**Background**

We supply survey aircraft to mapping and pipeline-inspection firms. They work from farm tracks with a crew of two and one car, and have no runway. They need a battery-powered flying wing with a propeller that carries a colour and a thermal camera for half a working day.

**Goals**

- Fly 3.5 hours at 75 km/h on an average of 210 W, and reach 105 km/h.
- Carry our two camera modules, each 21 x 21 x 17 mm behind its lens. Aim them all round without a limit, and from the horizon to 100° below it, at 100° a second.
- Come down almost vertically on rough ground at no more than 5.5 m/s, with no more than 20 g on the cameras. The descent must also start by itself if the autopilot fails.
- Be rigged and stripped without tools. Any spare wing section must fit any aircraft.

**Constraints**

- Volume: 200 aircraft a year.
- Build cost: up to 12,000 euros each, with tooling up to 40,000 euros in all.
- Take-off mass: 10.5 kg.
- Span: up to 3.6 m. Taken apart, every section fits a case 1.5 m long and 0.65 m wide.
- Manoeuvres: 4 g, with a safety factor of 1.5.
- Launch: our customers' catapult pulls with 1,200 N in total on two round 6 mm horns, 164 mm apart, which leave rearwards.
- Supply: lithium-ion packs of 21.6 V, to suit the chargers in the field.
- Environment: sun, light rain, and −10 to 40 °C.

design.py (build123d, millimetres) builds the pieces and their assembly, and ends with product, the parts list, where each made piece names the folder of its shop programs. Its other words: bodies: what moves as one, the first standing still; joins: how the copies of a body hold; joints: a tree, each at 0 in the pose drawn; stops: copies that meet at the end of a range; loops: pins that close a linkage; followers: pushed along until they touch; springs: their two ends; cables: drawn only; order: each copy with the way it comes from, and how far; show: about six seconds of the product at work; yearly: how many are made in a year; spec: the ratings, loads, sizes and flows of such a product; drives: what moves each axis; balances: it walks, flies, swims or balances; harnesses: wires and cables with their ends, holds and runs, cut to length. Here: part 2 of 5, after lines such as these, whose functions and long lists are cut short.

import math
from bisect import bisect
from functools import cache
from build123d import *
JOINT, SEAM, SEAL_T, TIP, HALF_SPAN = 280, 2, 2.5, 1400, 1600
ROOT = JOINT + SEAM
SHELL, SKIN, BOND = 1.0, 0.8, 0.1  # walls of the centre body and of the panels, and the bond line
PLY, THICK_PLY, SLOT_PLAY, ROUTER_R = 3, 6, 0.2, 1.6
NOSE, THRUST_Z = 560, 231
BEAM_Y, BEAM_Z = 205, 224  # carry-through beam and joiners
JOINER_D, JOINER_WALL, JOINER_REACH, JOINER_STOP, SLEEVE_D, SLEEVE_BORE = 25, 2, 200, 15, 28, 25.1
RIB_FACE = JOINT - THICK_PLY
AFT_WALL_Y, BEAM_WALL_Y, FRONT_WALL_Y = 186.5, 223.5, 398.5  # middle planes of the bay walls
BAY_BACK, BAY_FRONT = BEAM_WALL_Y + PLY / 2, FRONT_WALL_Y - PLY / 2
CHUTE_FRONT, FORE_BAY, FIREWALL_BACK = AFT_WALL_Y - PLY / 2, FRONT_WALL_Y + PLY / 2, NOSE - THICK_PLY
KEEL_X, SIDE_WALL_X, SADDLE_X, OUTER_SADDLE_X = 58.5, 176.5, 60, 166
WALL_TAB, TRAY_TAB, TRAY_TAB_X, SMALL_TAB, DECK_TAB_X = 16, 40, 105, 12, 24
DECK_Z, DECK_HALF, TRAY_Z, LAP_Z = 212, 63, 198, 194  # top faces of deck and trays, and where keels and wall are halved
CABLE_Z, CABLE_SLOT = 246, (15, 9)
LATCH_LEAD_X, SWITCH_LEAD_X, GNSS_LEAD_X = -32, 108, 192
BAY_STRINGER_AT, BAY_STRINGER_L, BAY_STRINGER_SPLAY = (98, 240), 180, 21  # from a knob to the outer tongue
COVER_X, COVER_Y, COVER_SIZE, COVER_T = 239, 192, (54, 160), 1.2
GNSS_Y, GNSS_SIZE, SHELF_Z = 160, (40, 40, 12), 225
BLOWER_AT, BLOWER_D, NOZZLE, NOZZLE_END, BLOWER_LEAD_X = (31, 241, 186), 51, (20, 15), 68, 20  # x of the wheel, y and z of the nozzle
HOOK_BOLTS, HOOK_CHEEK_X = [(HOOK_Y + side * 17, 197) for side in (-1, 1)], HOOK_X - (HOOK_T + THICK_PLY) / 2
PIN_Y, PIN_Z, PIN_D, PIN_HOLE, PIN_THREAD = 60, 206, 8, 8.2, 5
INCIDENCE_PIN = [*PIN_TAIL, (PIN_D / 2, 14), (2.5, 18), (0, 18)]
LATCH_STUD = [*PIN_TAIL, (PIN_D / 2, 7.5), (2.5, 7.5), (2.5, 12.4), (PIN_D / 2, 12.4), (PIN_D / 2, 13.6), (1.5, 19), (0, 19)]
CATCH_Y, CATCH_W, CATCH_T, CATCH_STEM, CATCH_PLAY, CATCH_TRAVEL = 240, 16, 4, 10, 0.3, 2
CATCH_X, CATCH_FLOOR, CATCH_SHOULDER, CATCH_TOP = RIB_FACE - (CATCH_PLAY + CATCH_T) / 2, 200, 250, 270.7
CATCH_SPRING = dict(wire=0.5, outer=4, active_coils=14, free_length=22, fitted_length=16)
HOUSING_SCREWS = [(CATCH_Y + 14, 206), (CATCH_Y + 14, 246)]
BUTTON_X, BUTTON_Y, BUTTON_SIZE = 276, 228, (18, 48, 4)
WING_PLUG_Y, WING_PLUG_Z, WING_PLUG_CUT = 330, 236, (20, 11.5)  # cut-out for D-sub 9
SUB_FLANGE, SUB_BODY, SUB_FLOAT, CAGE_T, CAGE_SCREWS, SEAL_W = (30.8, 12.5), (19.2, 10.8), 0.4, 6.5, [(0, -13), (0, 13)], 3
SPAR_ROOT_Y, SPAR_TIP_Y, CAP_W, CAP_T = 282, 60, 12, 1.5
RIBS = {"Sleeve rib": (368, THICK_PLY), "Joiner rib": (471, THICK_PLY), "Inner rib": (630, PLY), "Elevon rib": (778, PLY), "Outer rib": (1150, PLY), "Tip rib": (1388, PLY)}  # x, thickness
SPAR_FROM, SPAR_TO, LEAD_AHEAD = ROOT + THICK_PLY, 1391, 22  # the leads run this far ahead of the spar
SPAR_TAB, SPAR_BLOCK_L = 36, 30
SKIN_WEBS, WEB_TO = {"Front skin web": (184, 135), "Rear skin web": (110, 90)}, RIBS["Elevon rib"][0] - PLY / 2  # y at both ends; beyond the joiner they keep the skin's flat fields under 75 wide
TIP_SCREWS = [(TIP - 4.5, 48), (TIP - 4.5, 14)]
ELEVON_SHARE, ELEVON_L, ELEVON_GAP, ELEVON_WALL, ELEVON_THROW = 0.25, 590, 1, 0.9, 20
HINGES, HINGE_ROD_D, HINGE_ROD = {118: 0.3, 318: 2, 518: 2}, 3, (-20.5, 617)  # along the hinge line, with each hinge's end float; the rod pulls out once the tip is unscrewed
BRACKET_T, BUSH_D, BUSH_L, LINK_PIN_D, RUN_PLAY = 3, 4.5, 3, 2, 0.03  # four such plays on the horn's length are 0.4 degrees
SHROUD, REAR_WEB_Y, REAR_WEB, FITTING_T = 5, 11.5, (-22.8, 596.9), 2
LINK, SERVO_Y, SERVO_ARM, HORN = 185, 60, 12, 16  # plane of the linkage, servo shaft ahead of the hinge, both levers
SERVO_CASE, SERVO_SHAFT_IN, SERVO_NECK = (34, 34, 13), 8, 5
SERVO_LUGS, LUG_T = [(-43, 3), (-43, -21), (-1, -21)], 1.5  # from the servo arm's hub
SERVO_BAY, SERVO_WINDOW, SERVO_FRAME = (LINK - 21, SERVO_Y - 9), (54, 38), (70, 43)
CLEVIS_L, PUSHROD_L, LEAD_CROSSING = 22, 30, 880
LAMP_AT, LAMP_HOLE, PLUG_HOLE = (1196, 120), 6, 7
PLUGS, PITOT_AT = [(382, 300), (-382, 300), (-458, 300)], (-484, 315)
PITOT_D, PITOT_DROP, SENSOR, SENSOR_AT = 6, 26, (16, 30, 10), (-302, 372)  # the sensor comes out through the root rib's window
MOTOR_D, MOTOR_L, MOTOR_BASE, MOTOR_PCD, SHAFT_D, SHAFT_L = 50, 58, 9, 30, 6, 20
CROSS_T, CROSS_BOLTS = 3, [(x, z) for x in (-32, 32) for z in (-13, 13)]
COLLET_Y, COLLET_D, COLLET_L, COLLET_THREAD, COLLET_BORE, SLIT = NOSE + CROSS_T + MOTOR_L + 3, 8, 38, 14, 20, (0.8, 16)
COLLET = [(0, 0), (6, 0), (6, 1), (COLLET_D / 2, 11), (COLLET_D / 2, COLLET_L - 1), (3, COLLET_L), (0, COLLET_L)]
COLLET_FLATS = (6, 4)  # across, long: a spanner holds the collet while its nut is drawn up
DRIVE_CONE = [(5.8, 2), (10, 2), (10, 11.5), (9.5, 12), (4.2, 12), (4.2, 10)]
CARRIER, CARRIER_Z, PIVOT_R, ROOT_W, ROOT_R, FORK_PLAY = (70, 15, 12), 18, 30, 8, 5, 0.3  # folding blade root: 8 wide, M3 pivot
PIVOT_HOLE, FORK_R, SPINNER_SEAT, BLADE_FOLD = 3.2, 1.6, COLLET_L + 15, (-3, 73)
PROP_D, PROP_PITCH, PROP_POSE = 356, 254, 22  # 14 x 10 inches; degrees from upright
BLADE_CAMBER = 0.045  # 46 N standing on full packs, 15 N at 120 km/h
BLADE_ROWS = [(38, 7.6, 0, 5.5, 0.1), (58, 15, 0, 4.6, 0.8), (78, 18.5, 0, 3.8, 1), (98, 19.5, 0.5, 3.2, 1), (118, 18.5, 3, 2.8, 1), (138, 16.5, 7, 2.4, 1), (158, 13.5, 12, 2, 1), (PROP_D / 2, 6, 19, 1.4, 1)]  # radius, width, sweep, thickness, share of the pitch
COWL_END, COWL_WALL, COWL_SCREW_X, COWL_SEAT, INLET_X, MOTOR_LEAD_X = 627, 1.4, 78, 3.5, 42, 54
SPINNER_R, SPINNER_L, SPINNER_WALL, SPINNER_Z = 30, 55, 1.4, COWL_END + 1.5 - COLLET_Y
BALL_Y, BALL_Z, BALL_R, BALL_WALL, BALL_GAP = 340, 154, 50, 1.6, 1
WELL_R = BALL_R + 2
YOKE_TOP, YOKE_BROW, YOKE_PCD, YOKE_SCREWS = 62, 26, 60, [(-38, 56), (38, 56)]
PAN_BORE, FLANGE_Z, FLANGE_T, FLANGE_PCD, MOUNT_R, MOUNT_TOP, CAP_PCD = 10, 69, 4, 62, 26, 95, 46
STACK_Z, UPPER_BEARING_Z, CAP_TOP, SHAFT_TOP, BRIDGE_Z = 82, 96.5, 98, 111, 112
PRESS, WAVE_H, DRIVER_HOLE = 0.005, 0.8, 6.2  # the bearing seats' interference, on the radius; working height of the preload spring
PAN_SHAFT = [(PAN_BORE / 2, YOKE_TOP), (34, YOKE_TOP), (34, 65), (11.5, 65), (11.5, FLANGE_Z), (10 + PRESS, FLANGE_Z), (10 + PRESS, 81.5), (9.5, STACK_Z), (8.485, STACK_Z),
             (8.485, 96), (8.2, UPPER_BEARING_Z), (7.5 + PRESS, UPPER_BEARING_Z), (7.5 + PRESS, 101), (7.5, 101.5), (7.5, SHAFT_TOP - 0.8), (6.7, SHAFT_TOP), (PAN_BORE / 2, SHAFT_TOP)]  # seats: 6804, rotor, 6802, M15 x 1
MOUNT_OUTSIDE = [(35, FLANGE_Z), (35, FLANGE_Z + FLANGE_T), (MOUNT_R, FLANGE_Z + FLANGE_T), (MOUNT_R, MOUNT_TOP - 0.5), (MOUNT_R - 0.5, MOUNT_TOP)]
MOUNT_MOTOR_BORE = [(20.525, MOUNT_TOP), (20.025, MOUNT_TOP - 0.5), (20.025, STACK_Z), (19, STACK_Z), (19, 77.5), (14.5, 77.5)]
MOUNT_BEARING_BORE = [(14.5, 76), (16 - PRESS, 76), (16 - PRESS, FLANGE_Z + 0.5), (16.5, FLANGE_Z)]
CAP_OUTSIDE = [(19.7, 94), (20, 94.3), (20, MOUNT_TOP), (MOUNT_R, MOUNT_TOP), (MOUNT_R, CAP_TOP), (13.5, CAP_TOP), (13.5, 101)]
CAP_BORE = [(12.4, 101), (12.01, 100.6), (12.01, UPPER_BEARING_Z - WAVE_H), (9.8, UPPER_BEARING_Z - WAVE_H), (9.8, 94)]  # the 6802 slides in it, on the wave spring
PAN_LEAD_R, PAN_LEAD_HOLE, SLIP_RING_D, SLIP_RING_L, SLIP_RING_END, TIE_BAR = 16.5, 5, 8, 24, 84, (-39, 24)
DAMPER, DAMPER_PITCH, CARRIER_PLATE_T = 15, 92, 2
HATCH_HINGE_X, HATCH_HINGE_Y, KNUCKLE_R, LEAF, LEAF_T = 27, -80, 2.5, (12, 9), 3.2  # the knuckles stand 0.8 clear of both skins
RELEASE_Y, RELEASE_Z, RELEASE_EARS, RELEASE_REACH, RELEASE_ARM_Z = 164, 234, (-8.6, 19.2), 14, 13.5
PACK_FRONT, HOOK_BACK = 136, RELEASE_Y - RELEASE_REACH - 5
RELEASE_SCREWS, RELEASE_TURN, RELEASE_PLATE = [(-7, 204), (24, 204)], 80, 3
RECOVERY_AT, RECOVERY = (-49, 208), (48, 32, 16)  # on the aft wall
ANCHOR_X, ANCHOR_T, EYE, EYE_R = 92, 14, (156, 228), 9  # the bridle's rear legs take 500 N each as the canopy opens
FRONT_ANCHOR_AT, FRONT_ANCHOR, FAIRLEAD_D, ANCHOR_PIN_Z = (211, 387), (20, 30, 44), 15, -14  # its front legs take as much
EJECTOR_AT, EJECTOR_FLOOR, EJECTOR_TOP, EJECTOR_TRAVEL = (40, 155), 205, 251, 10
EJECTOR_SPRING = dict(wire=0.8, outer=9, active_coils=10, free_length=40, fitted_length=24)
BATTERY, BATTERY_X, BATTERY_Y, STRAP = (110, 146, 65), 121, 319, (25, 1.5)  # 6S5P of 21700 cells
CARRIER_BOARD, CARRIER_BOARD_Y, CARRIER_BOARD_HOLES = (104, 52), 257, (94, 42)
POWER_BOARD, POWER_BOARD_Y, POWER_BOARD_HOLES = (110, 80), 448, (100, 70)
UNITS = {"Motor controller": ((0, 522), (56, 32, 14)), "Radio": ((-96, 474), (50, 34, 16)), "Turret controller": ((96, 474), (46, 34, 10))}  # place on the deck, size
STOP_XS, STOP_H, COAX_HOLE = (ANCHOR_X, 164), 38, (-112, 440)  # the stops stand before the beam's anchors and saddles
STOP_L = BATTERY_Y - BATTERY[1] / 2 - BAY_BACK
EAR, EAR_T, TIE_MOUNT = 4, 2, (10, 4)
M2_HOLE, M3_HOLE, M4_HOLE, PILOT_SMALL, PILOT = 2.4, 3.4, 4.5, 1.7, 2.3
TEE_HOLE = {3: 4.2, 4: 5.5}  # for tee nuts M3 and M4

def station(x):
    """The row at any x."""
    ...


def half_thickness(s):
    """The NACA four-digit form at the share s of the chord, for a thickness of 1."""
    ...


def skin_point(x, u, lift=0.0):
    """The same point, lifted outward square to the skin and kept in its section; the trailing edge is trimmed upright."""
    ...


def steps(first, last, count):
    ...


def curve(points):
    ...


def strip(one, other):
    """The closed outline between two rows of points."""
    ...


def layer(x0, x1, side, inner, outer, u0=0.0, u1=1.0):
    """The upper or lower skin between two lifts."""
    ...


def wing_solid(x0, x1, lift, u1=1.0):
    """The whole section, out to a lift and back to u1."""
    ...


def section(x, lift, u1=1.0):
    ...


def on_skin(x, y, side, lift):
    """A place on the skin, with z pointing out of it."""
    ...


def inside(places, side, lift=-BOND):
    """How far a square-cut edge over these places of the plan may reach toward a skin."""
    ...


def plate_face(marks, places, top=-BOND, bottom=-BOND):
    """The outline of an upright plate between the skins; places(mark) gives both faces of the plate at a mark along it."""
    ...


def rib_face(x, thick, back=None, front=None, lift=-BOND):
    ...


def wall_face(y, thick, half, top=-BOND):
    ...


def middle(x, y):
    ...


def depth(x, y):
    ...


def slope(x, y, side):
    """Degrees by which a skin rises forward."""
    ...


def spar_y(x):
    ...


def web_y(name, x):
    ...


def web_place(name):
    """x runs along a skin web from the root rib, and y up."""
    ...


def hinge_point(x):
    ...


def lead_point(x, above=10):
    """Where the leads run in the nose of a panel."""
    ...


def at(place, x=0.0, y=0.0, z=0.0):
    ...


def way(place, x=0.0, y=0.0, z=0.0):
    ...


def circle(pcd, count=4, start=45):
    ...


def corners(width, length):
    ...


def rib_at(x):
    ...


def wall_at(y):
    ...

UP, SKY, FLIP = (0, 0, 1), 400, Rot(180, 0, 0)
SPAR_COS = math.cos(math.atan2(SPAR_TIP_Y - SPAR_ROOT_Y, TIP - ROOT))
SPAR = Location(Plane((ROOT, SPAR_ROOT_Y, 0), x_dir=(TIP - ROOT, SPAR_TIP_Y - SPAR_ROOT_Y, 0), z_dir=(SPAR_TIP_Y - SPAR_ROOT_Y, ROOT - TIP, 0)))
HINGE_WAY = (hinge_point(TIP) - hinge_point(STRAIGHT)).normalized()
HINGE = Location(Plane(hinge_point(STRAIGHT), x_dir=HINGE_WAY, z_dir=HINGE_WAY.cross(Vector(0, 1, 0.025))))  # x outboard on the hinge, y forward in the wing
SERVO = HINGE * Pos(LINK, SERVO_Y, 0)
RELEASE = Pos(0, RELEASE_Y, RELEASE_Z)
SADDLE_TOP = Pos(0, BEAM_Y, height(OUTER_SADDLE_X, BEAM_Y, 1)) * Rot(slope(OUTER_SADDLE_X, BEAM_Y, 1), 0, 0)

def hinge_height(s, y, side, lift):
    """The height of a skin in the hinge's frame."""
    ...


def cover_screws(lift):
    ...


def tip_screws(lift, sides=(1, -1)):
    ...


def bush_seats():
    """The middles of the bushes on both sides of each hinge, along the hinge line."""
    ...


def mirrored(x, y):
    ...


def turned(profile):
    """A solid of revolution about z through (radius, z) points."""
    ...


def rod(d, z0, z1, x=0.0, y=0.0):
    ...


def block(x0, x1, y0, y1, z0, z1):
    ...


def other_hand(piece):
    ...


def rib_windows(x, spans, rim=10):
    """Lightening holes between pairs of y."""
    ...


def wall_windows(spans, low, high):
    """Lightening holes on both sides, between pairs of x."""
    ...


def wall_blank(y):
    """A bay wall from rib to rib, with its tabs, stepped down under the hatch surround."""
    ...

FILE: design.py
def make_aft_wall():
    with BuildPart() as wall:
        with BuildSketch():
            add(wall_blank(AFT_WALL_Y))
            add(wall_windows([(110, 150)], 194, 240), mode=Mode.SUBTRACT)
            with Locations(*mirrored(ANCHOR_X, BEAM_Z - 2)):  # these slots place the anchors and saddles on the beam
                Rectangle(ANCHOR_T + 2 * SLOT_PLAY, 32, mode=Mode.SUBTRACT)
            with Locations(*mirrored(SADDLE_X, BEAM_Z), *mirrored(OUTER_SADDLE_X, BEAM_Z)):
                Rectangle(THICK_PLY + SLOT_PLAY, SMALL_TAB + SLOT_PLAY, mode=Mode.SUBTRACT)
            with Locations(*mirrored(BLOWER_LEAD_X, BLOWER_AT[2])):
                Circle(4.5, mode=Mode.SUBTRACT)
            with Locations((LATCH_LEAD_X, CABLE_Z), (GNSS_LEAD_X, CABLE_Z)):
                SlotOverall(*CABLE_SLOT, mode=Mode.SUBTRACT)
            with Locations(*RELEASE_SCREWS, *ears(RECOVERY_AT, RECOVERY)):
                Circle(TEE_HOLE[3] / 2, mode=Mode.SUBTRACT)
        extrude(amount=PLY / 2, both=True)
    return wall.part


def make_beam_wall():
    with BuildPart() as wall:
        with BuildSketch():
            add(wall_blank(BEAM_WALL_Y))
            add(wall_windows([(6, 48), (104, 152), (184, 256)], 206, 232), mode=Mode.SUBTRACT)
            with Locations(*mirrored(BLOWER_LEAD_X, BLOWER_AT[2])):
                Circle(4.5, mode=Mode.SUBTRACT)
            with Locations(*[(x, CABLE_Z) for x in (LATCH_LEAD_X, SWITCH_LEAD_X, GNSS_LEAD_X)]):
                SlotOverall(*CABLE_SLOT, mode=Mode.SUBTRACT)
            with Locations((TRAY_TAB_X, TRAY_Z - PLY / 2), (-TRAY_TAB_X, TRAY_Z - PLY / 2)):
                Rectangle(TRAY_TAB + SLOT_PLAY, PLY + SLOT_PLAY, mode=Mode.SUBTRACT)
        extrude(amount=PLY / 2, both=True)
    return wall.part


def make_front_wall():
    stringer_x = BAY_STRINGER_AT[0] + (FRONT_WALL_Y - BAY_STRINGER_AT[1]) * math.tan(math.radians(BAY_STRINGER_SPLAY))
    with BuildPart() as wall:
        with BuildSketch():
            add(wall_blank(FRONT_WALL_Y))
            add(wall_windows([(112, 176)], 214, 262), mode=Mode.SUBTRACT)
            with Locations((0, DECK_Z - PLY)):
                Rectangle(2 * DECK_HALF + SLOT_PLAY, SKY, align=(Align.CENTER, Align.MIN), mode=Mode.SUBTRACT)
            with Locations(*mirrored(stringer_x, 278)):  # wide enough for the hatch to slide back
                Rectangle(5 * PLY, SKY, align=(Align.CENTER, Align.MIN), mode=Mode.SUBTRACT)
            with Locations((KEEL_X, LAP_Z), (-KEEL_X, LAP_Z)):
                Rectangle(PLY + SLOT_PLAY, SKY, align=(Align.CENTER, Align.MIN), mode=Mode.SUBTRACT)
            with Locations((TRAY_TAB_X, TRAY_Z - PLY / 2), (-TRAY_TAB_X, TRAY_Z - PLY / 2)):
                Rectangle(TRAY_TAB + SLOT_PLAY, PLY + SLOT_PLAY, mode=Mode.SUBTRACT)
        extrude(amount=PLY / 2, both=True)
    return wall.part


def make_firewall():
    with BuildPart() as wall:
        with BuildSketch():
            add(wall_face(NOSE - THICK_PLY / 2, THICK_PLY, 98))
            with Locations(*mirrored(DECK_TAB_X, DECK_Z - PLY / 2)):
                SlotCenterToCenter(SMALL_TAB, PLY + SLOT_PLAY, mode=Mode.SUBTRACT)
            with Locations((0, THRUST_Z)):
                Circle(MOTOR_PCD / 2 + 6, mode=Mode.SUBTRACT)
                with Locations(*CROSS_BOLTS):
                    Circle(M4_HOLE / 2, mode=Mode.SUBTRACT)
                with Locations((COWL_SCREW_X, 0), (-COWL_SCREW_X, 0)):
                    Circle(PILOT / 2, mode=Mode.SUBTRACT)
                with Locations((MOTOR_LEAD_X, 0)):
                    RectangleRounded(24, 32, 8, mode=Mode.SUBTRACT)
                with Locations((-INLET_X, 0)):
                    SlotOverall(20, 12, rotation=90, mode=Mode.SUBTRACT)
        extrude(amount=THICK_PLY / 2, both=True)
    return wall.part


def make_keel():
    with BuildPart() as keel:
        with BuildSketch():
            add(rib_face(KEEL_X, PLY, BAY_BACK, FIREWALL_BACK))
            with Locations((BAY_BACK, DECK_Z - PLY)):
                Rectangle(SKY, SKY, align=Align.MIN, mode=Mode.SUBTRACT)
            with Locations((FRONT_WALL_Y, LAP_Z)):
                Rectangle(PLY + SLOT_PLAY, SKY, align=(Align.CENTER, Align.MAX), mode=Mode.SUBTRACT)
            with Locations((BATTERY_Y + 8, LAP_Z - 1)), GridLocations(60, 0, 2, 1):
                SlotOverall(48, 14, mode=Mode.SUBTRACT)
            with Locations((BLOWER_AT[1], BLOWER_AT[2] + NOZZLE[1] / 2 + BOND)):
                Rectangle(NOZZLE[0] + SLOT_PLAY, SKY, align=(Align.CENTER, Align.MAX), mode=Mode.SUBTRACT)
        extrude(amount=PLY / 2, both=True)
    return keel.part


def make_hook_cheek():
    with BuildPart() as cheek:
        with BuildSketch():
            add(rib_face(HOOK_CHEEK_X, THICK_PLY, FORE_BAY, FIREWALL_BACK - 20))
            with Locations((FORE_BAY, DECK_Z - PLY)):
                Rectangle(SKY, SKY, align=Align.MIN, mode=Mode.SUBTRACT)
            with Locations(*HOOK_BOLTS):
                Circle(M4_HOLE / 2, mode=Mode.SUBTRACT)
        extrude(amount=THICK_PLY / 2, both=True)
    return cheek.part


def make_side_wall():
    with BuildPart() as wall:
        with BuildSketch():
            add(rib_face(SIDE_WALL_X, PLY, front=CHUTE_FRONT))
            add(rib_windows(SIDE_WALL_X, [(30, 70), (82, 126)], 9), mode=Mode.SUBTRACT)
        extrude(amount=PLY / 2, both=True)
    return wall.part


def make_beam_saddle():
    with BuildPart() as saddle:
        with BuildSketch():
            Rectangle(BEAM_WALL_Y - AFT_WALL_Y - PLY, 56)
            Rectangle(BEAM_Y - CHUTE_FRONT, SMALL_TAB, align=(Align.MAX, Align.CENTER))
            Circle(SLEEVE_D / 2 + BOND, mode=Mode.SUBTRACT)
        extrude(amount=THICK_PLY / 2, both=True)
    return saddle.part


def make_outer_saddle():
    """Ties the beam to its walls, and takes a screw through the upper shell."""
    with BuildPart() as saddle:
        with BuildSketch(Plane.YZ):
            with Locations((BEAM_Y, BEAM_Z)):
                with Locations((0, 2)):
                    Rectangle(BEAM_WALL_Y - AFT_WALL_Y - PLY, 52)
                Rectangle(10, 50, align=(Align.CENTER, Align.MIN))
                Circle(SLEEVE_D / 2 + BOND, mode=Mode.SUBTRACT)
        extrude(amount=5, both=True)
        with Locations((0, AFT_WALL_Y, BEAM_Z)):
            Box(THICK_PLY - SLOT_PLAY, PLY, SMALL_TAB - SLOT_PLAY)
        add(SADDLE_TOP * block(-10, 10, -20, 20, -0.18, 20), mode=Mode.SUBTRACT)
        add(SADDLE_TOP * rod(PILOT, -11, 0), mode=Mode.SUBTRACT)
    return saddle.part


def make_bridle_anchor():
    """Bonded round the beam; its eye stands under the parachute's opening, so that the bridle pulls clear of the shell."""
    with BuildPart() as anchor:
        with BuildSketch(Plane.YZ):
            with Locations((BEAM_Y, BEAM_Z)):
                Rectangle(BEAM_WALL_Y - AFT_WALL_Y - PLY, 44)
            with Locations(EYE):
                Circle(EYE_R)
                Polygon((0, EYE_R), (0, -EYE_R), (36, -22), (36, EYE_R), align=None)
            with Locations((BEAM_Y, BEAM_Z)):
                Circle(SLEEVE_D / 2 + BOND, mode=Mode.SUBTRACT)
        extrude(amount=ANCHOR_T / 2, both=True)
        add(rib_at(0) * rod(6, -ANCHOR_T, ANCHOR_T, *EYE), mode=Mode.SUBTRACT)
        fillet(anchor.edges().filter_by(GeomType.CIRCLE).group_by(SortBy.RADIUS)[0], 2)
    return anchor.part


def make_front_anchor():
    """Bonded to the front wall and under the shell. The leg's loop lies round a steel pin, and leaves by a rounded mouth that lines the shell's hole."""
    (width, length, high), (x, y) = FRONT_ANCHOR, FRONT_ANCHOR_AT
    wall, top = BAY_FRONT - y, Rot(slope(x, BAY_FRONT - length / 2, 1), 0, 0)
    with BuildPart() as anchor:
        with BuildSketch(Plane.YZ):
            Polygon((wall, 5), (wall - length, 5), (wall - length, -1.5), (-7, -6), (-7, ANCHOR_PIN_Z - 6), (wall - 3, -high), (wall, -high), align=None)
        extrude(amount=width / 2, both=True)
        split(bisect_by=Plane(top).offset(-0.4), keep=Keep.BOTTOM)
        add(top * rod(FAIRLEAD_D, -1, SHELL + 0.2))
        add(top * rod(8, -high, 5), mode=Mode.SUBTRACT)
        fillet(anchor.faces().sort_by(Axis.Z)[-1].inner_wires()[0].edges(), 2.5)
        add(rib_at(0) * rod(4 + 2 * BOND, -width, width, 0, ANCHOR_PIN_Z), mode=Mode.SUBTRACT)
    return anchor.part


def ears(place, size):
    return [(place[0] + side * (size[0] / 2 + EAR), place[1]) for side in (-1, 1)]


def unit_screws():
    return [hole for place, size in UNITS.values() for hole in ears(place, size)]


def board_screws():
    return [(x, y + centre) for holes, centre in ((CARRIER_BOARD_HOLES, CARRIER_BOARD_Y), (POWER_BOARD_HOLES, POWER_BOARD_Y)) for x, y in corners(*holes)]


def make_deck():
    """Carries the boards, the radio, the motor controller and the turret's dampers."""
    half = [(DECK_HALF, BAY_BACK), (DECK_HALF, FORE_BAY), (136, FORE_BAY), (136, 494), (70, FIREWALL_BACK)]
    with BuildPart() as deck:
        with BuildSketch():
            Polygon(*half, *[(-x, y) for x, y in half[::-1]], align=None)
            with Locations(*mirrored(DECK_TAB_X, FIREWALL_BACK)):
                Rectangle(SMALL_TAB, 2 * THICK_PLY - 1)
            with Locations((0, BALL_Y)):
                Circle(WELL_R, mode=Mode.SUBTRACT)
                with GridLocations(DAMPER_PITCH, DAMPER_PITCH, 2, 2):
                    Circle(TEE_HOLE[4] / 2, mode=Mode.SUBTRACT)
            with Locations(*board_screws(), *unit_screws()):
                Circle(TEE_HOLE[3] / 2, mode=Mode.SUBTRACT)
            with Locations(*[(x, y) for x in (-26, 26) for y in (CARRIER_BOARD_Y, 428, 448, 468, 497)]):
                SlotOverall(32, 12, mode=Mode.SUBTRACT)
            with Locations(COAX_HOLE):
                Circle(7, mode=Mode.SUBTRACT)
        extrude(amount=PLY / 2, both=True)
    return deck.part


def make_battery_tray():
    """About the middle of its pack in x, and of the bay in y."""
    length = BAY_FRONT - BAY_BACK
    with BuildPart() as tray:
        with BuildSketch():
            Rectangle(BATTERY[0] + 4, length)
            with Locations((TRAY_TAB_X - BATTERY_X, 0)):
                Rectangle(TRAY_TAB, length + 2 * PLY)
            with Locations((0, BATTERY_Y - (BAY_FRONT + BAY_BACK) / 2)), GridLocations(BATTERY[0] + 10, 0, 2, 1):
                Rectangle(10, STRAP[0] + 2, mode=Mode.SUBTRACT)
            with Locations(*[(x - BATTERY_X, (STOP_L - length) / 2) for x in STOP_XS]):
                Rectangle(THICK_PLY + SLOT_PLAY, SMALL_TAB + SLOT_PLAY, mode=Mode.SUBTRACT)
            with GridLocations(26, 80, 4, 2):
                SlotOverall(48, 14, rotation=90, mode=Mode.SUBTRACT)
        extrude(amount=PLY / 2, both=True)
    return tray.part


def flat_plate(width, length, thick):
    with BuildPart() as plate:
        with BuildSketch():
            RectangleRounded(width, length, 1)
        extrude(amount=thick / 2, both=True)
    return plate.part


def make_battery_stop():
    """Fills the gap behind a pack up to its middle, and takes the launch into the beam wall by pressure."""
    with BuildPart() as stop:
        with BuildSketch() as side:
            Rectangle(STOP_L, STOP_H, align=(Align.CENTER, Align.MIN))
            chamfer(side.vertices().group_by(Axis.Y)[-1], 2)
            Rectangle(SMALL_TAB, 2 * PLY)
        extrude(amount=THICK_PLY / 2, both=True)
    return stop.part


def make_battery_pad():
    return flat_plate(34, 44, BAY_FRONT - BATTERY_Y - BATTERY[1] / 2)


def make_receiver_shelf():
    return flat_plate(RIB_FACE - SIDE_WALL_X - PLY / 2, 2 * (CHUTE_FRONT - GNSS_Y), PLY)


def make_switch_shelf():
    return flat_plate(24, BEAM_WALL_Y - AFT_WALL_Y - PLY, PLY)


# ================================================================ wing joints
def make_joint_seal():
    """The dark seam between body and panel: a narrow draught strip, which presses with 15 N on the latched panel and with 60 N as it latches."""
    x = JOINT + SEAM / 2
    with BuildPart() as seal:
        with BuildSketch():
            add(rib_face(x, SEAM, station(ROOT)[1], station(ROOT)[0], SKIN))
            add(rib_face(x, SEAM, 24, station(ROOT)[0] - 6, SKIN - SEAL_W), mode=Mode.SUBTRACT)
        extrude(amount=SEAL_T / 2, both=True)
    return seal.part


def make_wing_catch():
    """A slider; its spring lifts the edge of its hole into the stud's groove."""
    with BuildPart() as catch:
        with BuildSketch(Plane.YZ):
            with Locations((0, CATCH_FLOOR + CATCH_TRAVEL)):
                Rectangle(CATCH_W, CATCH_SHOULDER - CATCH_FLOOR - CATCH_TRAVEL, align=(Align.CENTER, Align.MIN))
                Rectangle(CATCH_STEM, CATCH_TOP - CATCH_FLOOR - CATCH_TRAVEL, align=(Align.CENTER, Align.MIN))
            with Locations((0, CATCH_FLOOR)):
                Rectangle(CATCH_SPRING["outer"] + 2 * CATCH_PLAY, 2 * CATCH_SPRING["fitted_length"], mode=Mode.SUBTRACT)
            with Locations((0, BEAM_Z + CATCH_TRAVEL - 0.2)):
                Circle(PIN_D / 2 + 0.5, mode=Mode.SUBTRACT)
        extrude(amount=CATCH_T / 2, both=True)
    return catch.part


@cache
def make_right_catch_housing():
    half, stem, back = CATCH_W / 2 + CATCH_PLAY, CATCH_STEM / 2 + CATCH_PLAY, RIB_FACE - CATCH_T - CATCH_PLAY
    with BuildPart() as housing:
        add(block(back - 2.3, RIB_FACE, CATCH_Y - half - 2.5, CATCH_Y + half + 12, CATCH_FLOOR - 3, CATCH_SHOULDER + 5))
        fillet(housing.edges().filter_by(Axis.X), 2)
        add(block(back, RIB_FACE, CATCH_Y - half, CATCH_Y + half, CATCH_FLOOR, CATCH_SHOULDER), mode=Mode.SUBTRACT)
        add(block(back, RIB_FACE, CATCH_Y - stem, CATCH_Y + stem, CATCH_SHOULDER, SKY), mode=Mode.SUBTRACT)
        add(rib_at(0) * rod(PIN_D + 1, 0, JOINT, CATCH_Y, BEAM_Z), mode=Mode.SUBTRACT)
        add([rib_at(0) * rod(4, 0, JOINT, y, z) for y, z in HOUSING_SCREWS], mode=Mode.SUBTRACT)  # heat-set inserts M3
    return housing.part


def make_left_catch_housing():
    return other_hand(make_right_catch_housing())


@cache
def make_right_catch_button():
    width, length, thick = BUTTON_SIZE
    with BuildPart() as button:
        with BuildSketch(Plane(on_skin(BUTTON_X, BUTTON_Y, 1, SHELL + CATCH_TRAVEL + 0.2))):
            SlotOverall(length, width, rotation=90)
        extrude(amount=thick)
        fillet(button.faces().sort_by(SortBy.AREA)[-2:].sort_by(Axis.Z)[-1].edges(), 1.5)
        with Locations((CATCH_X, CATCH_Y, CATCH_TOP)):
            Box(CATCH_T + 2 * BOND, CATCH_STEM + 2 * BOND, 10, align=(Align.CENTER, Align.CENTER, Align.MAX), mode=Mode.SUBTRACT)
    return button.part


def make_left_catch_button():
    return other_hand(make_right_catch_button())


def make_socket_cage():
    """Screwed behind the joint rib; the D-sub 9 socket floats in it, finds its plug, and bears on its floor."""
    with BuildPart() as cage:
        with BuildSketch():
            RectangleRounded(SUB_FLANGE[0] + 6, SUB_FLANGE[1] + 6, 3)
            SlotCenterPoint((0, 0), CAGE_SCREWS[0], 9)
            Rectangle(*(size + 2 * SUB_FLOAT + SLOT_PLAY for size in SUB_BODY), mode=Mode.SUBTRACT)
            with Locations(*CAGE_SCREWS):
                Circle(2, mode=Mode.SUBTRACT)  # heat-set inserts M3
        extrude(amount=-CAGE_T)
        Box(*(size + 2 * SUB_FLOAT for size in SUB_FLANGE), 2.4, mode=Mode.SUBTRACT)
    return cage.part


def make_latch_stud():
    with BuildPart() as stud:
        add(turned(LATCH_STUD))
    return stud.part


def make_incidence_pin():
    with BuildPart() as pin:
        add(turned(INCIDENCE_PIN))
    return pin.part


# ================================================================ parachute release
def make_release_bracket():
    """Holds the latch servo and guides the ejector."""
    x, y = EJECTOR_AT
    with BuildPart() as bracket:
        add(block(-14, x + 2, CHUTE_FRONT - RELEASE_PLATE, CHUTE_FRONT, 198, RELEASE_Z))
        add(block(-14, 25, RELEASE_Y - 10, CHUTE_FRONT, RELEASE_Z - 5, RELEASE_Z))
        add(block(x - 2, x + 2, y, CHUTE_FRONT, EJECTOR_FLOOR - 3, RELEASE_Z))
        add(rod(14, EJECTOR_FLOOR - 3, 248, x, y))
        add([wall_at(CHUTE_FRONT) * rod(M3_HOLE, 0, RELEASE_PLATE, *hole) for hole in RELEASE_SCREWS], mode=Mode.SUBTRACT)
        add([rod(10.6, EJECTOR_FLOOR, SKY, x, y), rod(3.6, 0, SKY, x, y)], mode=Mode.SUBTRACT)
        with Locations((sum(RELEASE_EARS) / 2, RELEASE_Y, RELEASE_Z)):
            Box(23.3, 12.7, 20, mode=Mode.SUBTRACT)  # window for a 13 g servo
        add([RELEASE * rod(PILOT_SMALL, -5, 0, ear) for ear in RELEASE_EARS], mode=Mode.SUBTRACT)
    return bracket.part


def ejector_profile():
    """From the floor of its tube up to the hatch hook's pad."""
    top, seat = EJECTOR_TOP - EJECTOR_FLOOR, EJECTOR_SPRING["fitted_length"]
    return [(0, 1), (2.7, 1), (3.2, 1.5), (3.2, seat), (5, seat), (5, top - 3), (2, top), (0, top)]


def make_ejector():
    with BuildPart() as ejector:
        add(turned(ejector_profile()))
        add([rod(3, 1, 9), rod(2.5, 1, 12)], mode=Mode.SUBTRACT)  # M3
    return ejector.part


def make_hatch_hook():
    """Bonded to the parachute hatch and its rib; the servo's arm lies on its foot, and the ejector presses on its pad."""
    foot, reach = RELEASE_Z + RELEASE_ARM_Z - 0.05, EJECTOR_AT[0] + 8
    with BuildPart() as hook:
        add(block(-6, 6, HOOK_BACK, HOOK_BACK + 12, foot - 3, foot))
        chamfer(hook.edges().filter_by(Axis.Y).group_by(Axis.Z)[-1], 1.2)
        add([block(-6, 6, HOOK_BACK, HOOK_BACK + 4, foot - 3, SKY), block(-6, reach, HOOK_BACK, HOOK_BACK + 2, foot - 3, SKY), block(-6, reach, HOOK_BACK, HOOK_BACK + 15, EJECTOR_TOP, SKY)])
        add(wing_solid(-60, 60, -2 * BOND), mode=Mode.INTERSECT)
    return hook.part


def hinge_leaf(side, knuckles, gaps):
    """About the pin; the leaves' top faces meet at half a turn."""
    width, length = LEAF
    with BuildPart() as leaf:
        with Locations((0, side * (length + 0.5) / 2, -LEAF_T / 2)):
            Box(width, length - 0.5, LEAF_T)
        add([rib_at(0) * rod(2 * KNUCKLE_R, *span) for span in knuckles])
        add([block(*span, -KNUCKLE_R - 0.4, KNUCKLE_R + 0.4, -5, 5) for span in gaps], mode=Mode.SUBTRACT)
        add(rib_at(0) * rod(2.3 if side > 0 else 2 + 2 * BOND, -width, width), mode=Mode.SUBTRACT)
    return leaf.part


def make_fixed_leaf():
    return hinge_leaf(-1, [(-6, -3), (3, 6)], [(-3, 3)])


def make_hatch_leaf():
    """A fork, open to the rear. The shut hatch cannot move forward; as it swings it flies off its pins, and so slams on nothing."""
    with BuildPart() as leaf:
        add(hinge_leaf(1, [(-2.7, 2.7)], [(-6, -2.7), (2.7, 6)]))
        Box(LEAF[0], KNUCKLE_R, 2.3, align=(Align.CENTER, Align.MAX, Align.CENTER), mode=Mode.SUBTRACT)
    return leaf.part


# ================================================================ panels
def panel_skin(side, holes):
    """The right panel's upper or lower skin, with round holes (x, y, diameter)."""
    plan_of_hinge = Pos(HINGE.position.X, HINGE.position.Y) * Rot(0, 0, math.degrees(math.atan2(HINGE_WAY.Y, HINGE_WAY.X)))
    with BuildPart() as skin:
        add(layer(ROOT, TIP, side, 0, SKIN))
        with BuildSketch():
            with Locations(plan_of_hinge):
                with Locations((ELEVON_L / 2, SHROUD)):
                    RectangleRounded(ELEVON_L + 3 * ELEVON_GAP, 100, 3.2, align=(Align.CENTER, Align.MAX))
                if side < 0:
                    with Locations(SERVO_BAY):
                        RectangleRounded(SERVO_WINDOW[0] + 1, SERVO_WINDOW[1], 3)
            for x, y, d in [*holes, *[(*p, M2_HOLE + 0.2) for p in TIP_SCREWS]]:
                with Locations((abs(x), y)):
                    Circle(d / 2)
        extrude(amount=SKY, mode=Mode.SUBTRACT)
    return skin.part


def make_right_upper_skin():
    return panel_skin(1, [(*LAMP_AT, LAMP_HOLE), *[(x, y, PLUG_HOLE) for x, y in PLUGS if x > 0]])


def make_left_upper_skin():
    return other_hand(panel_skin(1, [(*LAMP_AT, LAMP_HOLE), *[(x, y, PLUG_HOLE) for x, y in PLUGS if x < 0]]))


def cover_holes():
    return [(*at(place)[:2], M2_HOLE + 0.2) for place in cover_screws(SKIN / 2)]


def make_right_lower_skin():
    return panel_skin(-1, cover_holes())


def make_left_lower_skin():
    return other_hand(panel_skin(-1, [(*PITOT_AT, PITOT_D + 1), *cover_holes()]))


def make_root_rib():
    x = ROOT + THICK_PLY / 2
    with BuildPart() as rib:
        with BuildSketch():
            add(rib_face(x, THICK_PLY))
            add(rib_windows(x, [(118, 176), (352, 400)]), mode=Mode.SUBTRACT)
            with Locations((spar_y(x), middle(ROOT, SPAR_ROOT_Y))):
                Rectangle(PLY / SPAR_COS + THICK_PLY * math.tan(math.acos(SPAR_COS)) + SLOT_PLAY, SPAR_TAB + SLOT_PLAY, mode=Mode.SUBTRACT)
            with Locations((BEAM_Y, BEAM_Z)):
                Circle(SLEEVE_D / 2 + BOND, mode=Mode.SUBTRACT)
            with Locations((PIN_Y, PIN_Z), (CATCH_Y, BEAM_Z)):
                Circle(PIN_THREAD / 2 + BOND, mode=Mode.SUBTRACT)
            with Locations((WING_PLUG_Y, WING_PLUG_Z)):
                Rectangle(*WING_PLUG_CUT, mode=Mode.SUBTRACT)
        extrude(amount=THICK_PLY / 2, both=True)
    return rib.part


def panel_rib(name, windows=(), back=None):
    """Halved over the webs from above and notched for both caps."""
    x, thick = RIBS[name]
    y, skew = spar_y(x), thick * math.tan(math.acos(SPAR_COS))
    caps = [(x + a, y + b) for a, b in corners(thick, CAP_W + skew)]
    with BuildPart() as rib:
        with BuildSketch():
            add(rib_face(x, thick, back))
            with Locations((y, middle(x, y))):
                Rectangle(PLY / SPAR_COS + skew + SLOT_PLAY, SKY, align=(Align.CENTER, Align.MAX), mode=Mode.SUBTRACT)
            with Locations(*[(y, inside(caps, side, -2 * BOND - CAP_T) + side * 10) for side in (1, -1)]):
                Rectangle(CAP_W + skew + 2 * SLOT_PLAY, 20, mode=Mode.SUBTRACT)
            for web in SKIN_WEBS if x < WEB_TO else ():
                with Locations((web_y(web, x), middle(x, web_y(web, x)))):
                    Rectangle(PLY + web_y(web, x) - web_y(web, x + thick) + SLOT_PLAY, SKY, align=(Align.CENTER, Align.MAX), mode=Mode.SUBTRACT)
            if windows:
                add(rib_windows(x, windows, 9 if thick > PLY else 6), mode=Mode.SUBTRACT)
            if x < LAMP_AT[0]:
                with Locations(tuple(lead_point(x)[1:])):
                    Circle(4.5, mode=Mode.SUBTRACT)
            else:
                with Locations(tuple(hinge_point(x))[1:]):
                    SlotOverall(HINGE_ROD_D + 1, HINGE_ROD_D + 0.3, mode=Mode.SUBTRACT)
            if x < ROOT + JOINER_REACH:
                with Locations((BEAM_Y, BEAM_Z)):
                    Circle(SLEEVE_D / 2 + BOND, mode=Mode.SUBTRACT)
        extrude(amount=thick / 2, both=True)
    return rib.part


def make_sleeve_rib():
    return panel_rib("Sleeve rib", [(118, 164), (304, 368)])


def make_joiner_rib():
    return panel_rib("Joiner rib", [(284, 340)])


def make_inner_rib():
    return panel_rib("Inner rib", [(160, 196)])


def make_elevon_rib():
    return panel_rib("Elevon rib", [(142, 168), (220, 256)])


def make_outer_rib():
    return panel_rib("Outer rib", back=hinge_point(RIBS["Outer rib"][0] - PLY / 2).Y + (REAR_WEB_Y + PLY / 2) / HINGE_WAY.X + 0.2)


def make_tip_rib():
    return panel_rib("Tip rib")


def make_spar_web():
    """x runs along the spar from the panel's root."""
    marks = steps((SPAR_FROM - ROOT + 0.35) / SPAR_COS, (SPAR_TO - ROOT) / SPAR_COS, 60)
    with BuildPart() as web:
        with BuildSketch():
            add(plate_face(marks, lambda s: [at(SPAR, s, 0, z)[:2] for z in (-PLY / 2, PLY / 2)], -1.5 * BOND - CAP_T, -1.5 * BOND - CAP_T))
            with Locations((0.5, middle(ROOT, SPAR_ROOT_Y))):  # tab into the root rib
                Rectangle(2 * THICK_PLY, SPAR_TAB, align=(Align.MIN, Align.CENTER))
            for x, thick in RIBS.values():
                with Locations(((x - ROOT) / SPAR_COS + 2 * (x > LAMP_AT[0]), middle(x, spar_y(x)))):
                    Rectangle(thick / SPAR_COS + 0.8 + 4 * (x > LAMP_AT[0]), SKY, align=(Align.CENTER, Align.MIN), mode=Mode.SUBTRACT)
            with Locations(((LEAD_CROSSING - ROOT) / SPAR_COS, middle(LEAD_CROSSING, spar_y(LEAD_CROSSING)))):
                SlotOverall(20, 7, mode=Mode.SUBTRACT)
        extrude(amount=PLY / 2, both=True)
    return web.part


@cache
def make_right_spar_block():
    """Rings the sleeve where the joiner ends, and leads its 750 N at 6 g into the face of the spar's web."""
    rib = RIBS["Joiner rib"][0] - THICK_PLY / 2
    start, face = rib - SPAR_BLOCK_L, PLY / 2 + BOND
    low, high = (inside([(x, spar_y(x) - a) for x in (start, rib) for a in (0, CAP_W / 2)], side, -3 * BOND - CAP_T) for side in (-1, 1))
    with BuildPart() as tie:
        add([rib_at(0) * rod(SLEEVE_D + 6, start, rib, BEAM_Y, BEAM_Z), block(rib - THICK_PLY, rib, BEAM_Y - 20, SKY, 0, SKY)])
        add([block(start, rib, BEAM_Y, SKY, BEAM_Z - 2, BEAM_Z + 2), SPAR * block(0, SKY, 0, SKY, 0, face + 3) & block(start, rib, 0, SKY, low, high)])
        add(wing_solid(420, 490, -BOND), mode=Mode.INTERSECT)
        add([SPAR * block(0, SKY, *span, -SKY, aft) for span, aft in (((0, SKY), face), ((0, low), CAP_W / 2 + 0.3), ((high, SKY), CAP_W / 2 + 0.3))], mode=Mode.SUBTRACT)
        add(rib_at(0) * rod(SLEEVE_D + 2 * BOND, start, rib, BEAM_Y, BEAM_Z), mode=Mode.SUBTRACT)
    return tie.part


def make_left_spar_block():
    return other_hand(make_right_spar_block())


def skin_web(name, holes=()):
    """Stands between the skins behind the spar, halved with the ribs."""
    place = web_place(name)
    cos = way(place, 1)[0]
    with BuildPart() as web:
        with BuildSketch():
            add(plate_face(steps(0.2, (WEB_TO - SPAR_FROM) / cos - 0.2, 30), lambda s: [at(place, s, 0, z)[:2] for z in (-PLY / 2, PLY / 2)]))
            for x, thick in (rib for rib in RIBS.values() if rib[0] < WEB_TO):
                with Locations(((x - SPAR_FROM) / cos, middle(x, web_y(name, x)))):
                    Rectangle(thick + 0.6, SKY, align=(Align.CENTER, Align.MIN), mode=Mode.SUBTRACT)
            for x in holes:
                with Locations(((x - SPAR_FROM) / cos, middle(x, web_y(name, x)))):
                    Ellipse(24, depth(x, web_y(name, x)) / 2 - 7, mode=Mode.SUBTRACT)
        extrude(amount=PLY / 2, both=True)
    return web.part


def make_front_skin_web():
    return skin_web("Front skin web", (326, 420, 520, 585, 672, 737))


def make_rear_skin_web():
    return skin_web("Rear skin web", (326,))


def make_rear_web():
    """x runs along the hinge; slots take the hinge brackets."""
    faces, marks = (REAR_WEB_Y - PLY / 2, REAR_WEB_Y + PLY / 2), steps(*REAR_WEB, 12)
    upper, lower = ([(s, side * min(side * hinge_height(s, y, side, -BOND) for y in faces), 0) for s in marks] for side in (1, -1))
    with BuildPart() as web:
        with BuildSketch():
            add(Face(strip(lower, upper)))
            with Locations(*[(s, 0) for s in HINGES]):
                Rectangle(BRACKET_T + SLOT_PLAY, 4 + SLOT_PLAY, mode=Mode.SUBTRACT)
        extrude(amount=PLY / 2, both=True)
    return web.part


def make_joiner_stop():
    """A foam plug at each end centres the joiner, and gives 5 under 6 N: the joiner never bottoms before the catch has shut."""
    with BuildPart() as stop:
        Cylinder(SLEEVE_BORE / 2 - BOND, JOINER_STOP)
    return stop.part


def make_hinge_bracket():
    """About the hinge rod, x forward."""
    with BuildPart() as bracket:
        with BuildSketch():
            Circle(3.5)
            Rectangle(REAR_WEB_Y - PLY / 2, 7, align=(Align.MIN, Align.CENTER))
            Rectangle(REAR_WEB_Y + 6, 4, align=(Align.MIN, Align.CENTER))
            Circle(HINGE_ROD_D / 2, mode=Mode.SUBTRACT)  # reamed
        extrude(amount=BRACKET_T / 2, both=True)
    return bracket.part

def make_elevon_horn():
    """About the hinge rod, x forward."""
    with BuildPart() as horn:
        with BuildSketch():
            Polygon((-4, 2), (-22, 2), (-22, -5), (-2, -HORN - 2), (2, -HORN + 2), (-4, -8), align=None)
            with Locations((0, -HORN)):
                Circle(3)
                Circle(LINK_PIN_D / 2, mode=Mode.SUBTRACT)  # reamed
        extrude(amount=FITTING_T / 2, both=True)
    return horn.part


def elevon_section(s, wall=0.0):
    """The elevon's outline square to the hinge, or with a wall the room inside it."""
    chord = 50.0
    for _ in range(4):
        x, y, _ = at(HINGE, s, -chord)
        chord += y - station(x)[1]
    ys = steps(0, -chord * (0.82 if wall else 1), 6)
    upper, lower = ([(s, y, hinge_height(s, y, side, SKIN - wall)) for y in ys] for side in (1, -1))
    nose = Edge.make_three_point_arc(lower[0], (s, (upper[0][2] - lower[0][2]) / 2 - 0.4, 0), upper[0])
    return Wire([curve(upper), Edge.make_line(upper[-1], lower[-1]), curve(lower[::-1]), nose])


@cache
def make_right_elevon():
    """In the hinge's frame: a hollow wedge with a round nose, solid at its ends, its hinges and its horn."""
    solid = [(-1, 1.5), (ELEVON_L - 1.5, ELEVON_L + 1), *[(s - 8, s + 8) for s in (*HINGES, LINK)]]
    room = Solid.make_loft([elevon_section(s, ELEVON_WALL) for s in steps(0, ELEVON_L, 4)])
    with BuildPart() as elevon:
        add(Solid.make_loft([elevon_section(s) for s in steps(0, ELEVON_L, 4)]))
        add(room.cut(*[block(*span, -80, 20, -20, 20) for span in solid]), mode=Mode.SUBTRACT)
        with BuildSketch(Plane.YZ):
            Circle(HINGE_ROD_D / 2 + 0.15)
            with Locations((-7, 0)):
                Circle(2)  # powder escapes here
        extrude(amount=ELEVON_L, mode=Mode.SUBTRACT)
        for s, play in HINGES.items():  # the innermost hinge locates the elevon, and the others float
            with Locations((s, 3, 0)):
                Box(BRACKET_T + 2 * play, 15, 20, mode=Mode.SUBTRACT)
        add([rib_at(s) * rod(BUSH_D + 2 * BOND, -BUSH_L / 2, BUSH_L / 2) for s in bush_seats()], mode=Mode.SUBTRACT)  # the bushes are bonded in line on a rod
        add(block(LINK - FITTING_T / 2 - BOND, LINK + FITTING_T / 2 + BOND, -22 - BOND, -4 + BOND, -20, 2), mode=Mode.SUBTRACT)
    return elevon.part


def make_left_elevon():
    return other_hand(make_right_elevon())


@cache
def make_right_tip():
    """Hollow, with a spigot that is screwed between the skins."""
    with BuildPart() as tip:
        add(Solid.make_loft([section(x, SKIN) for x in (*steps(TIP, 1560, 12), *steps(1568, HALF_SPAN, 6))]))
        add(wing_solid(TIP - 8, TIP + 4, -BOND, 0.9))
        rings = [strip(*([skin_point(x, side * u, lift) for u in steps(0.2, 0.85, 12)] for side in (1, -1))) for x, lift in ((TIP - 9, -1.2), (TIP + 6, -1.2), (TIP + 12, -0.3), (1450, -0.3), (1490, -0.3), (1520, -0.3), (1545, -0.4))]
        add(Solid.make_loft(rings, ruled=True).cut(*[block(TIP - 10, TIP + 1, y - 4, y + 4, 0, SKY) for _, y in TIP_SCREWS]), mode=Mode.SUBTRACT)
        add([place * rod(PILOT_SMALL, -6.4, 1) for place in tip_screws(0)], mode=Mode.SUBTRACT)
        with BuildSketch(Plane(HINGE * rib_at(HINGE_ROD[1] + 0.3))):  # shuts the hinge rod in
            SlotOverall(HINGE_ROD_D + 2.6, HINGE_ROD_D + 0.8)
        extrude(amount=-15, mode=Mode.SUBTRACT)
    return tip.part


def make_left_tip():
    return other_hand(make_right_tip())


@cache
def make_right_servo_frame():
    """Bonded between both skins; the servo is screwed to its ledges from below."""
    with BuildPart() as frame:
        with BuildSketch(Plane(HINGE)):
            with Locations(SERVO_BAY):
                RectangleRounded(*SERVO_FRAME, 3)
                RectangleRounded(*SERVO_WINDOW, 2, mode=Mode.SUBTRACT)
        extrude(amount=20, both=True)
        with BuildSketch(Plane(SERVO).offset(LUG_T / 2)):
            with Locations(*[(x + (3 if x > -SERVO_NECK else -3), y) for x, y in SERVO_LUGS]):
                Rectangle(13, 8)
        extrude(amount=15)
        add(wing_solid(920, 1040, -BOND, 0.95), mode=Mode.INTERSECT)
        add([place * rod(PILOT_SMALL, -8, 1) for place in cover_screws(0)], mode=Mode.SUBTRACT)
        add([SERVO * rod(PILOT_SMALL, 0, 15, *p) for p in SERVO_LUGS], mode=Mode.SUBTRACT)
        add(HINGE * block(LINK - 60, LINK - 40, SERVO_BAY[1] - 3, SERVO_BAY[1] + 3, -20, 3), mode=Mode.SUBTRACT)  # way for the lead
    return frame.part


def make_left_servo_frame():
    return other_hand(make_right_servo_frame())


def blister(wall):
    """The fairing over the servo's arm, open to the rear."""
    with BuildPart() as body:
        with BuildSketch(Plane(SERVO * rib_at(0))) as side:
            Polygon((-12 - wall, 0), (-12 - wall, wall - 18), (9 - wall / 2, wall - 18), (16 - wall, -9), (16 - wall, 0), align=None)
            fillet(side.vertices().group_by(Axis.Y)[0].sort_by(Axis.X)[-1], 8 - wall)
        extrude(amount=7.2 - wall, both=True)
    return body.part


@cache
def make_right_servo_cover():
    with BuildPart() as cover:
        add(layer(920, 1040, -1, SKIN + 0.02, SKIN + COVER_T, 0.3))
        with BuildSketch(Plane(HINGE)):
            with Locations((SERVO_BAY[0], SERVO_BAY[1] + 3)):
                RectangleRounded(SERVO_FRAME[0] + 2, SERVO_FRAME[1] + 7, 5)
        extrude(amount=-30, mode=Mode.INTERSECT)
        add(blister(0).cut(wing_solid(920, 1040, SKIN + COVER_T / 2)))
        add([blister(COVER_T), SERVO * block(-4, 4, -40, 0, -20, 0)], mode=Mode.SUBTRACT)
        add([place * rod(M2_HOLE, 0, 4) for place in cover_screws(0)], mode=Mode.SUBTRACT)
    return cover.part


def make_left_servo_cover():
    return other_hand(make_right_servo_cover())


# ================================================================ propeller; z runs forward along the shaft
def make_motor_cross():
    with BuildPart() as cross:
        with BuildSketch():
            Circle(MOTOR_PCD / 2 + 6)
            for x, y in CROSS_BOLTS[:2]:
                SlotCenterPoint((0, 0), (x, y), 13)
            Circle(6, mode=Mode.SUBTRACT)
            with Locations(*CROSS_BOLTS, *circle(MOTOR_PCD)):
                Circle(M4_HOLE / 2, mode=Mode.SUBTRACT)
        extrude(amount=CROSS_T / 2, both=True)
    return cross.part


def make_collet():
    with BuildPart() as collet:
        add(turned(COLLET))
        add([rod(SHAFT_D, 0, COLLET_BORE), rod(3, COLLET_L - 7, COLLET_L), rod(2.5, COLLET_L - 10, COLLET_L)], mode=Mode.SUBTRACT)  # motor shaft; M3
        Box(20, SLIT[0], 2 * SLIT[1], mode=Mode.SUBTRACT)
        with Locations((0, 0, COLLET_L)), GridLocations(0, COLLET_FLATS[0] + COLLET_D, 1, 2):
            Box(COLLET_D, COLLET_D, 2 * COLLET_FLATS[1], mode=Mode.SUBTRACT)
    return collet.part


def make_drive_cone():
    with BuildPart() as cone:
        add(turned(DRIVE_CONE))
    return cone.part


def make_blade_carrier():
    floor = PIVOT_R - ROOT_R - FORK_PLAY
    with BuildPart() as carrier:
        Box(*CARRIER)
        with BuildSketch():
            with GridLocations(2 * floor + 20, 0, 2, 1):
                RectangleRounded(20, ROOT_W + FORK_PLAY, FORK_R)
            Circle(COLLET_D / 2 + 0.05)
        extrude(amount=CARRIER[2], both=True, mode=Mode.SUBTRACT)
        with BuildSketch(Plane.XZ):
            with GridLocations(2 * PIVOT_R, 0, 2, 1):
                Circle(PIVOT_HOLE / 2)
        extrude(amount=CARRIER[1], both=True, mode=Mode.SUBTRACT)
    return carrier.part


def blade_side(row, side):
    """Points of the blade's front or back face at one radius, from the leading to the trailing edge."""
    radius, width, sweep, thick, pitched = row
    rise = pitched * PROP_PITCH / (math.tau * radius)
    arch, shares = 4 * pitched * BLADE_CAMBER * width * (1 + rise**2), [math.sin(a) ** 2 for a in steps(0, math.pi / 2, 10)]
    return [(radius - PIVOT_R, width * (0.5 - s) - sweep, rise * width * (0.5 - s) + arch * s * (1 - s) + side * thick * (half_thickness(s) + 0.33 * s * s * math.sqrt(1 - s))) for s in shares]


def blade_foil():
    return Solid.make_loft([Wire([curve(blade_side(row, 1)), curve(blade_side(row, -1)[::-1])]) for row in BLADE_ROWS])


def blade_lug():
    """The root, drafted both ways. Its square heel stops against the carrier when the blade is spread."""
    neck, reach = BLADE_ROWS[0][0] - PIVOT_R, ROOT_R + 0.05
    knuckle = wall_at(0) * turned([(0, -ROOT_W), (reach, reach - ROOT_W), (reach, ROOT_W - reach), (0, ROOT_W)])  # clears the fork's round corners
    with BuildPart() as lug:
        with BuildSketch(mode=Mode.PRIVATE) as outline:
            with Locations(((neck - ROOT_R + 0.5) / 2, 0)):
                Rectangle(neck + ROOT_R + 0.5, ROOT_W)
            fillet(outline.vertices().group_by(Axis.X)[0], FORK_R)
        for side in (1, -1):
            extrude(outline.sketch, side * ROOT_R, taper=1)
        add(block(-ROOT_W, 0, -ROOT_W, ROOT_W, -ROOT_W, 0).cut(knuckle), mode=Mode.SUBTRACT)
        with BuildSketch(Plane.XY.offset(2.2), -Plane.XY.offset(-2.2)):  # cored out to an even wall
            Rectangle(4 * ROOT_R, 2.4)
        extrude(amount=ROOT_R, taper=-3, mode=Mode.SUBTRACT)
    return lug.part


def make_blade():
    """About its pivot, x outward."""
    with BuildPart() as blade:
        add([blade_lug(), blade_foil()])
        add(wall_at(0) * rod(PIVOT_HOLE, -ROOT_W, ROOT_W), mode=Mode.SUBTRACT)
    return blade.part


def make_spinner():
    with BuildPart() as spinner:
        with BuildSketch(Plane.XZ):
            with Locations((0, SPINNER_Z)):
                Ellipse(SPINNER_R, SPINNER_L)
                Ellipse(SPINNER_R - SPINNER_WALL, SPINNER_L - SPINNER_WALL, mode=Mode.SUBTRACT)
            with Locations((0, COLLET_L - 2.5)):
                Rectangle(5.5, SPINNER_Z + SPINNER_L - COLLET_L + 1.3, align=Align.MIN)
            with Locations((M3_HOLE / 2, SPINNER_Z)):
                Rectangle(SKY, SKY, align=Align.MIN, mode=Mode.INTERSECT)
        revolve(axis=Axis.Z)
        add([rod(6.2, SPINNER_SEAT, SKY), rod(COLLET_D + 0.3, 0, COLLET_L)], mode=Mode.SUBTRACT)  # centred on the collet's end
        with BuildSketch(Plane.YZ):
            RectangleRounded(CARRIER[1] + 10, 2 * (CARRIER_Z + 7), 5)
        extrude(amount=SPINNER_R + 1, both=True, mode=Mode.SUBTRACT)
    return spinner.part


# ================================================================ turret, about the middle of the ball
def make_carrier_plate():
    with BuildPart() as plate:
        with BuildSketch():
            Circle(FLANGE_PCD / 2 + 6)
            for x, y in corners(DAMPER_PITCH, DAMPER_PITCH)[:2]:
                SlotCenterPoint((0, 0), (x, y), DAMPER)
            Circle(MOUNT_R + 0.3, mode=Mode.SUBTRACT)
            with GridLocations(DAMPER_PITCH, DAMPER_PITCH, 2, 2):
                Circle(M4_HOLE / 2, mode=Mode.SUBTRACT)
            with PolarLocations(FLANGE_PCD / 2, 4):
                Circle(M3_HOLE / 2, mode=Mode.SUBTRACT)
        extrude(amount=CARRIER_PLATE_T / 2, both=True)
    return plate.part


def make_turret_mount():
    with BuildPart() as mount:
        add(turned(MOUNT_OUTSIDE + MOUNT_MOTOR_BORE + MOUNT_BEARING_BORE))
        add([rod(3, FLANGE_Z, FLANGE_Z + FLANGE_T, *p) for p in circle(FLANGE_PCD, start=0)], mode=Mode.SUBTRACT)  # M3
        add([rod(DRIVER_HOLE, FLANGE_Z, FLANGE_Z + FLANGE_T, *p) for p in circle(YOKE_PCD)], mode=Mode.SUBTRACT)  # the shaft's screws are reached through these
        for d, deep in ((2.5, 7), (2.05, 9)):  # M2.5
            add([rod(d, MOUNT_TOP - deep, MOUNT_TOP, *p) for p in circle(CAP_PCD)], mode=Mode.SUBTRACT)
    return mount.part


def make_mount_cap():
    with BuildPart() as cap:
        add(turned(CAP_OUTSIDE + CAP_BORE))
        add([rod(2.9, 0, SKY, *p) for p in circle(CAP_PCD)], mode=Mode.SUBTRACT)
        add(rod(PAN_LEAD_HOLE, 0, SKY, 0, PAN_LEAD_R), mode=Mode.SUBTRACT)  # the motor's leads
    return cap.part


def make_pan_shaft():
    with BuildPart() as shaft:
        add(turned(PAN_SHAFT))
        add([rod(M3_HOLE, 0, FLANGE_Z, *p) for p in circle(YOKE_PCD)], mode=Mode.SUBTRACT)
    return shaft.part


def make_slip_ring_bridge():
    """Stands on two of the cap's screws, and holds the slip ring's body in the shaft's bore."""
    with BuildPart() as bridge:
        with BuildSketch(Plane.XZ):
            Polygon((-MOUNT_R, CAP_TOP), (-17, CAP_TOP), (-17, BRIDGE_Z), (17, BRIDGE_Z), (17, CAP_TOP), (MOUNT_R, CAP_TOP), (MOUNT_R, CAP_TOP + 2),
                    (19.5, CAP_TOP + 2), (19.5, BRIDGE_Z + 2), (-19.5, BRIDGE_Z + 2), (-19.5, CAP_TOP + 2), (-MOUNT_R, CAP_TOP + 2), align=None)
        extrude(amount=7, both=True)
        add(rod(2 * MOUNT_R - 0.4, 0, SKY), mode=Mode.INTERSECT)
        add([rod(SLIP_RING_D + 2 * BOND, 0, SKY), *[rod(2.9, 0, SKY, *p) for p in circle(CAP_PCD, 2, 0)]], mode=Mode.SUBTRACT)
    return bridge.part
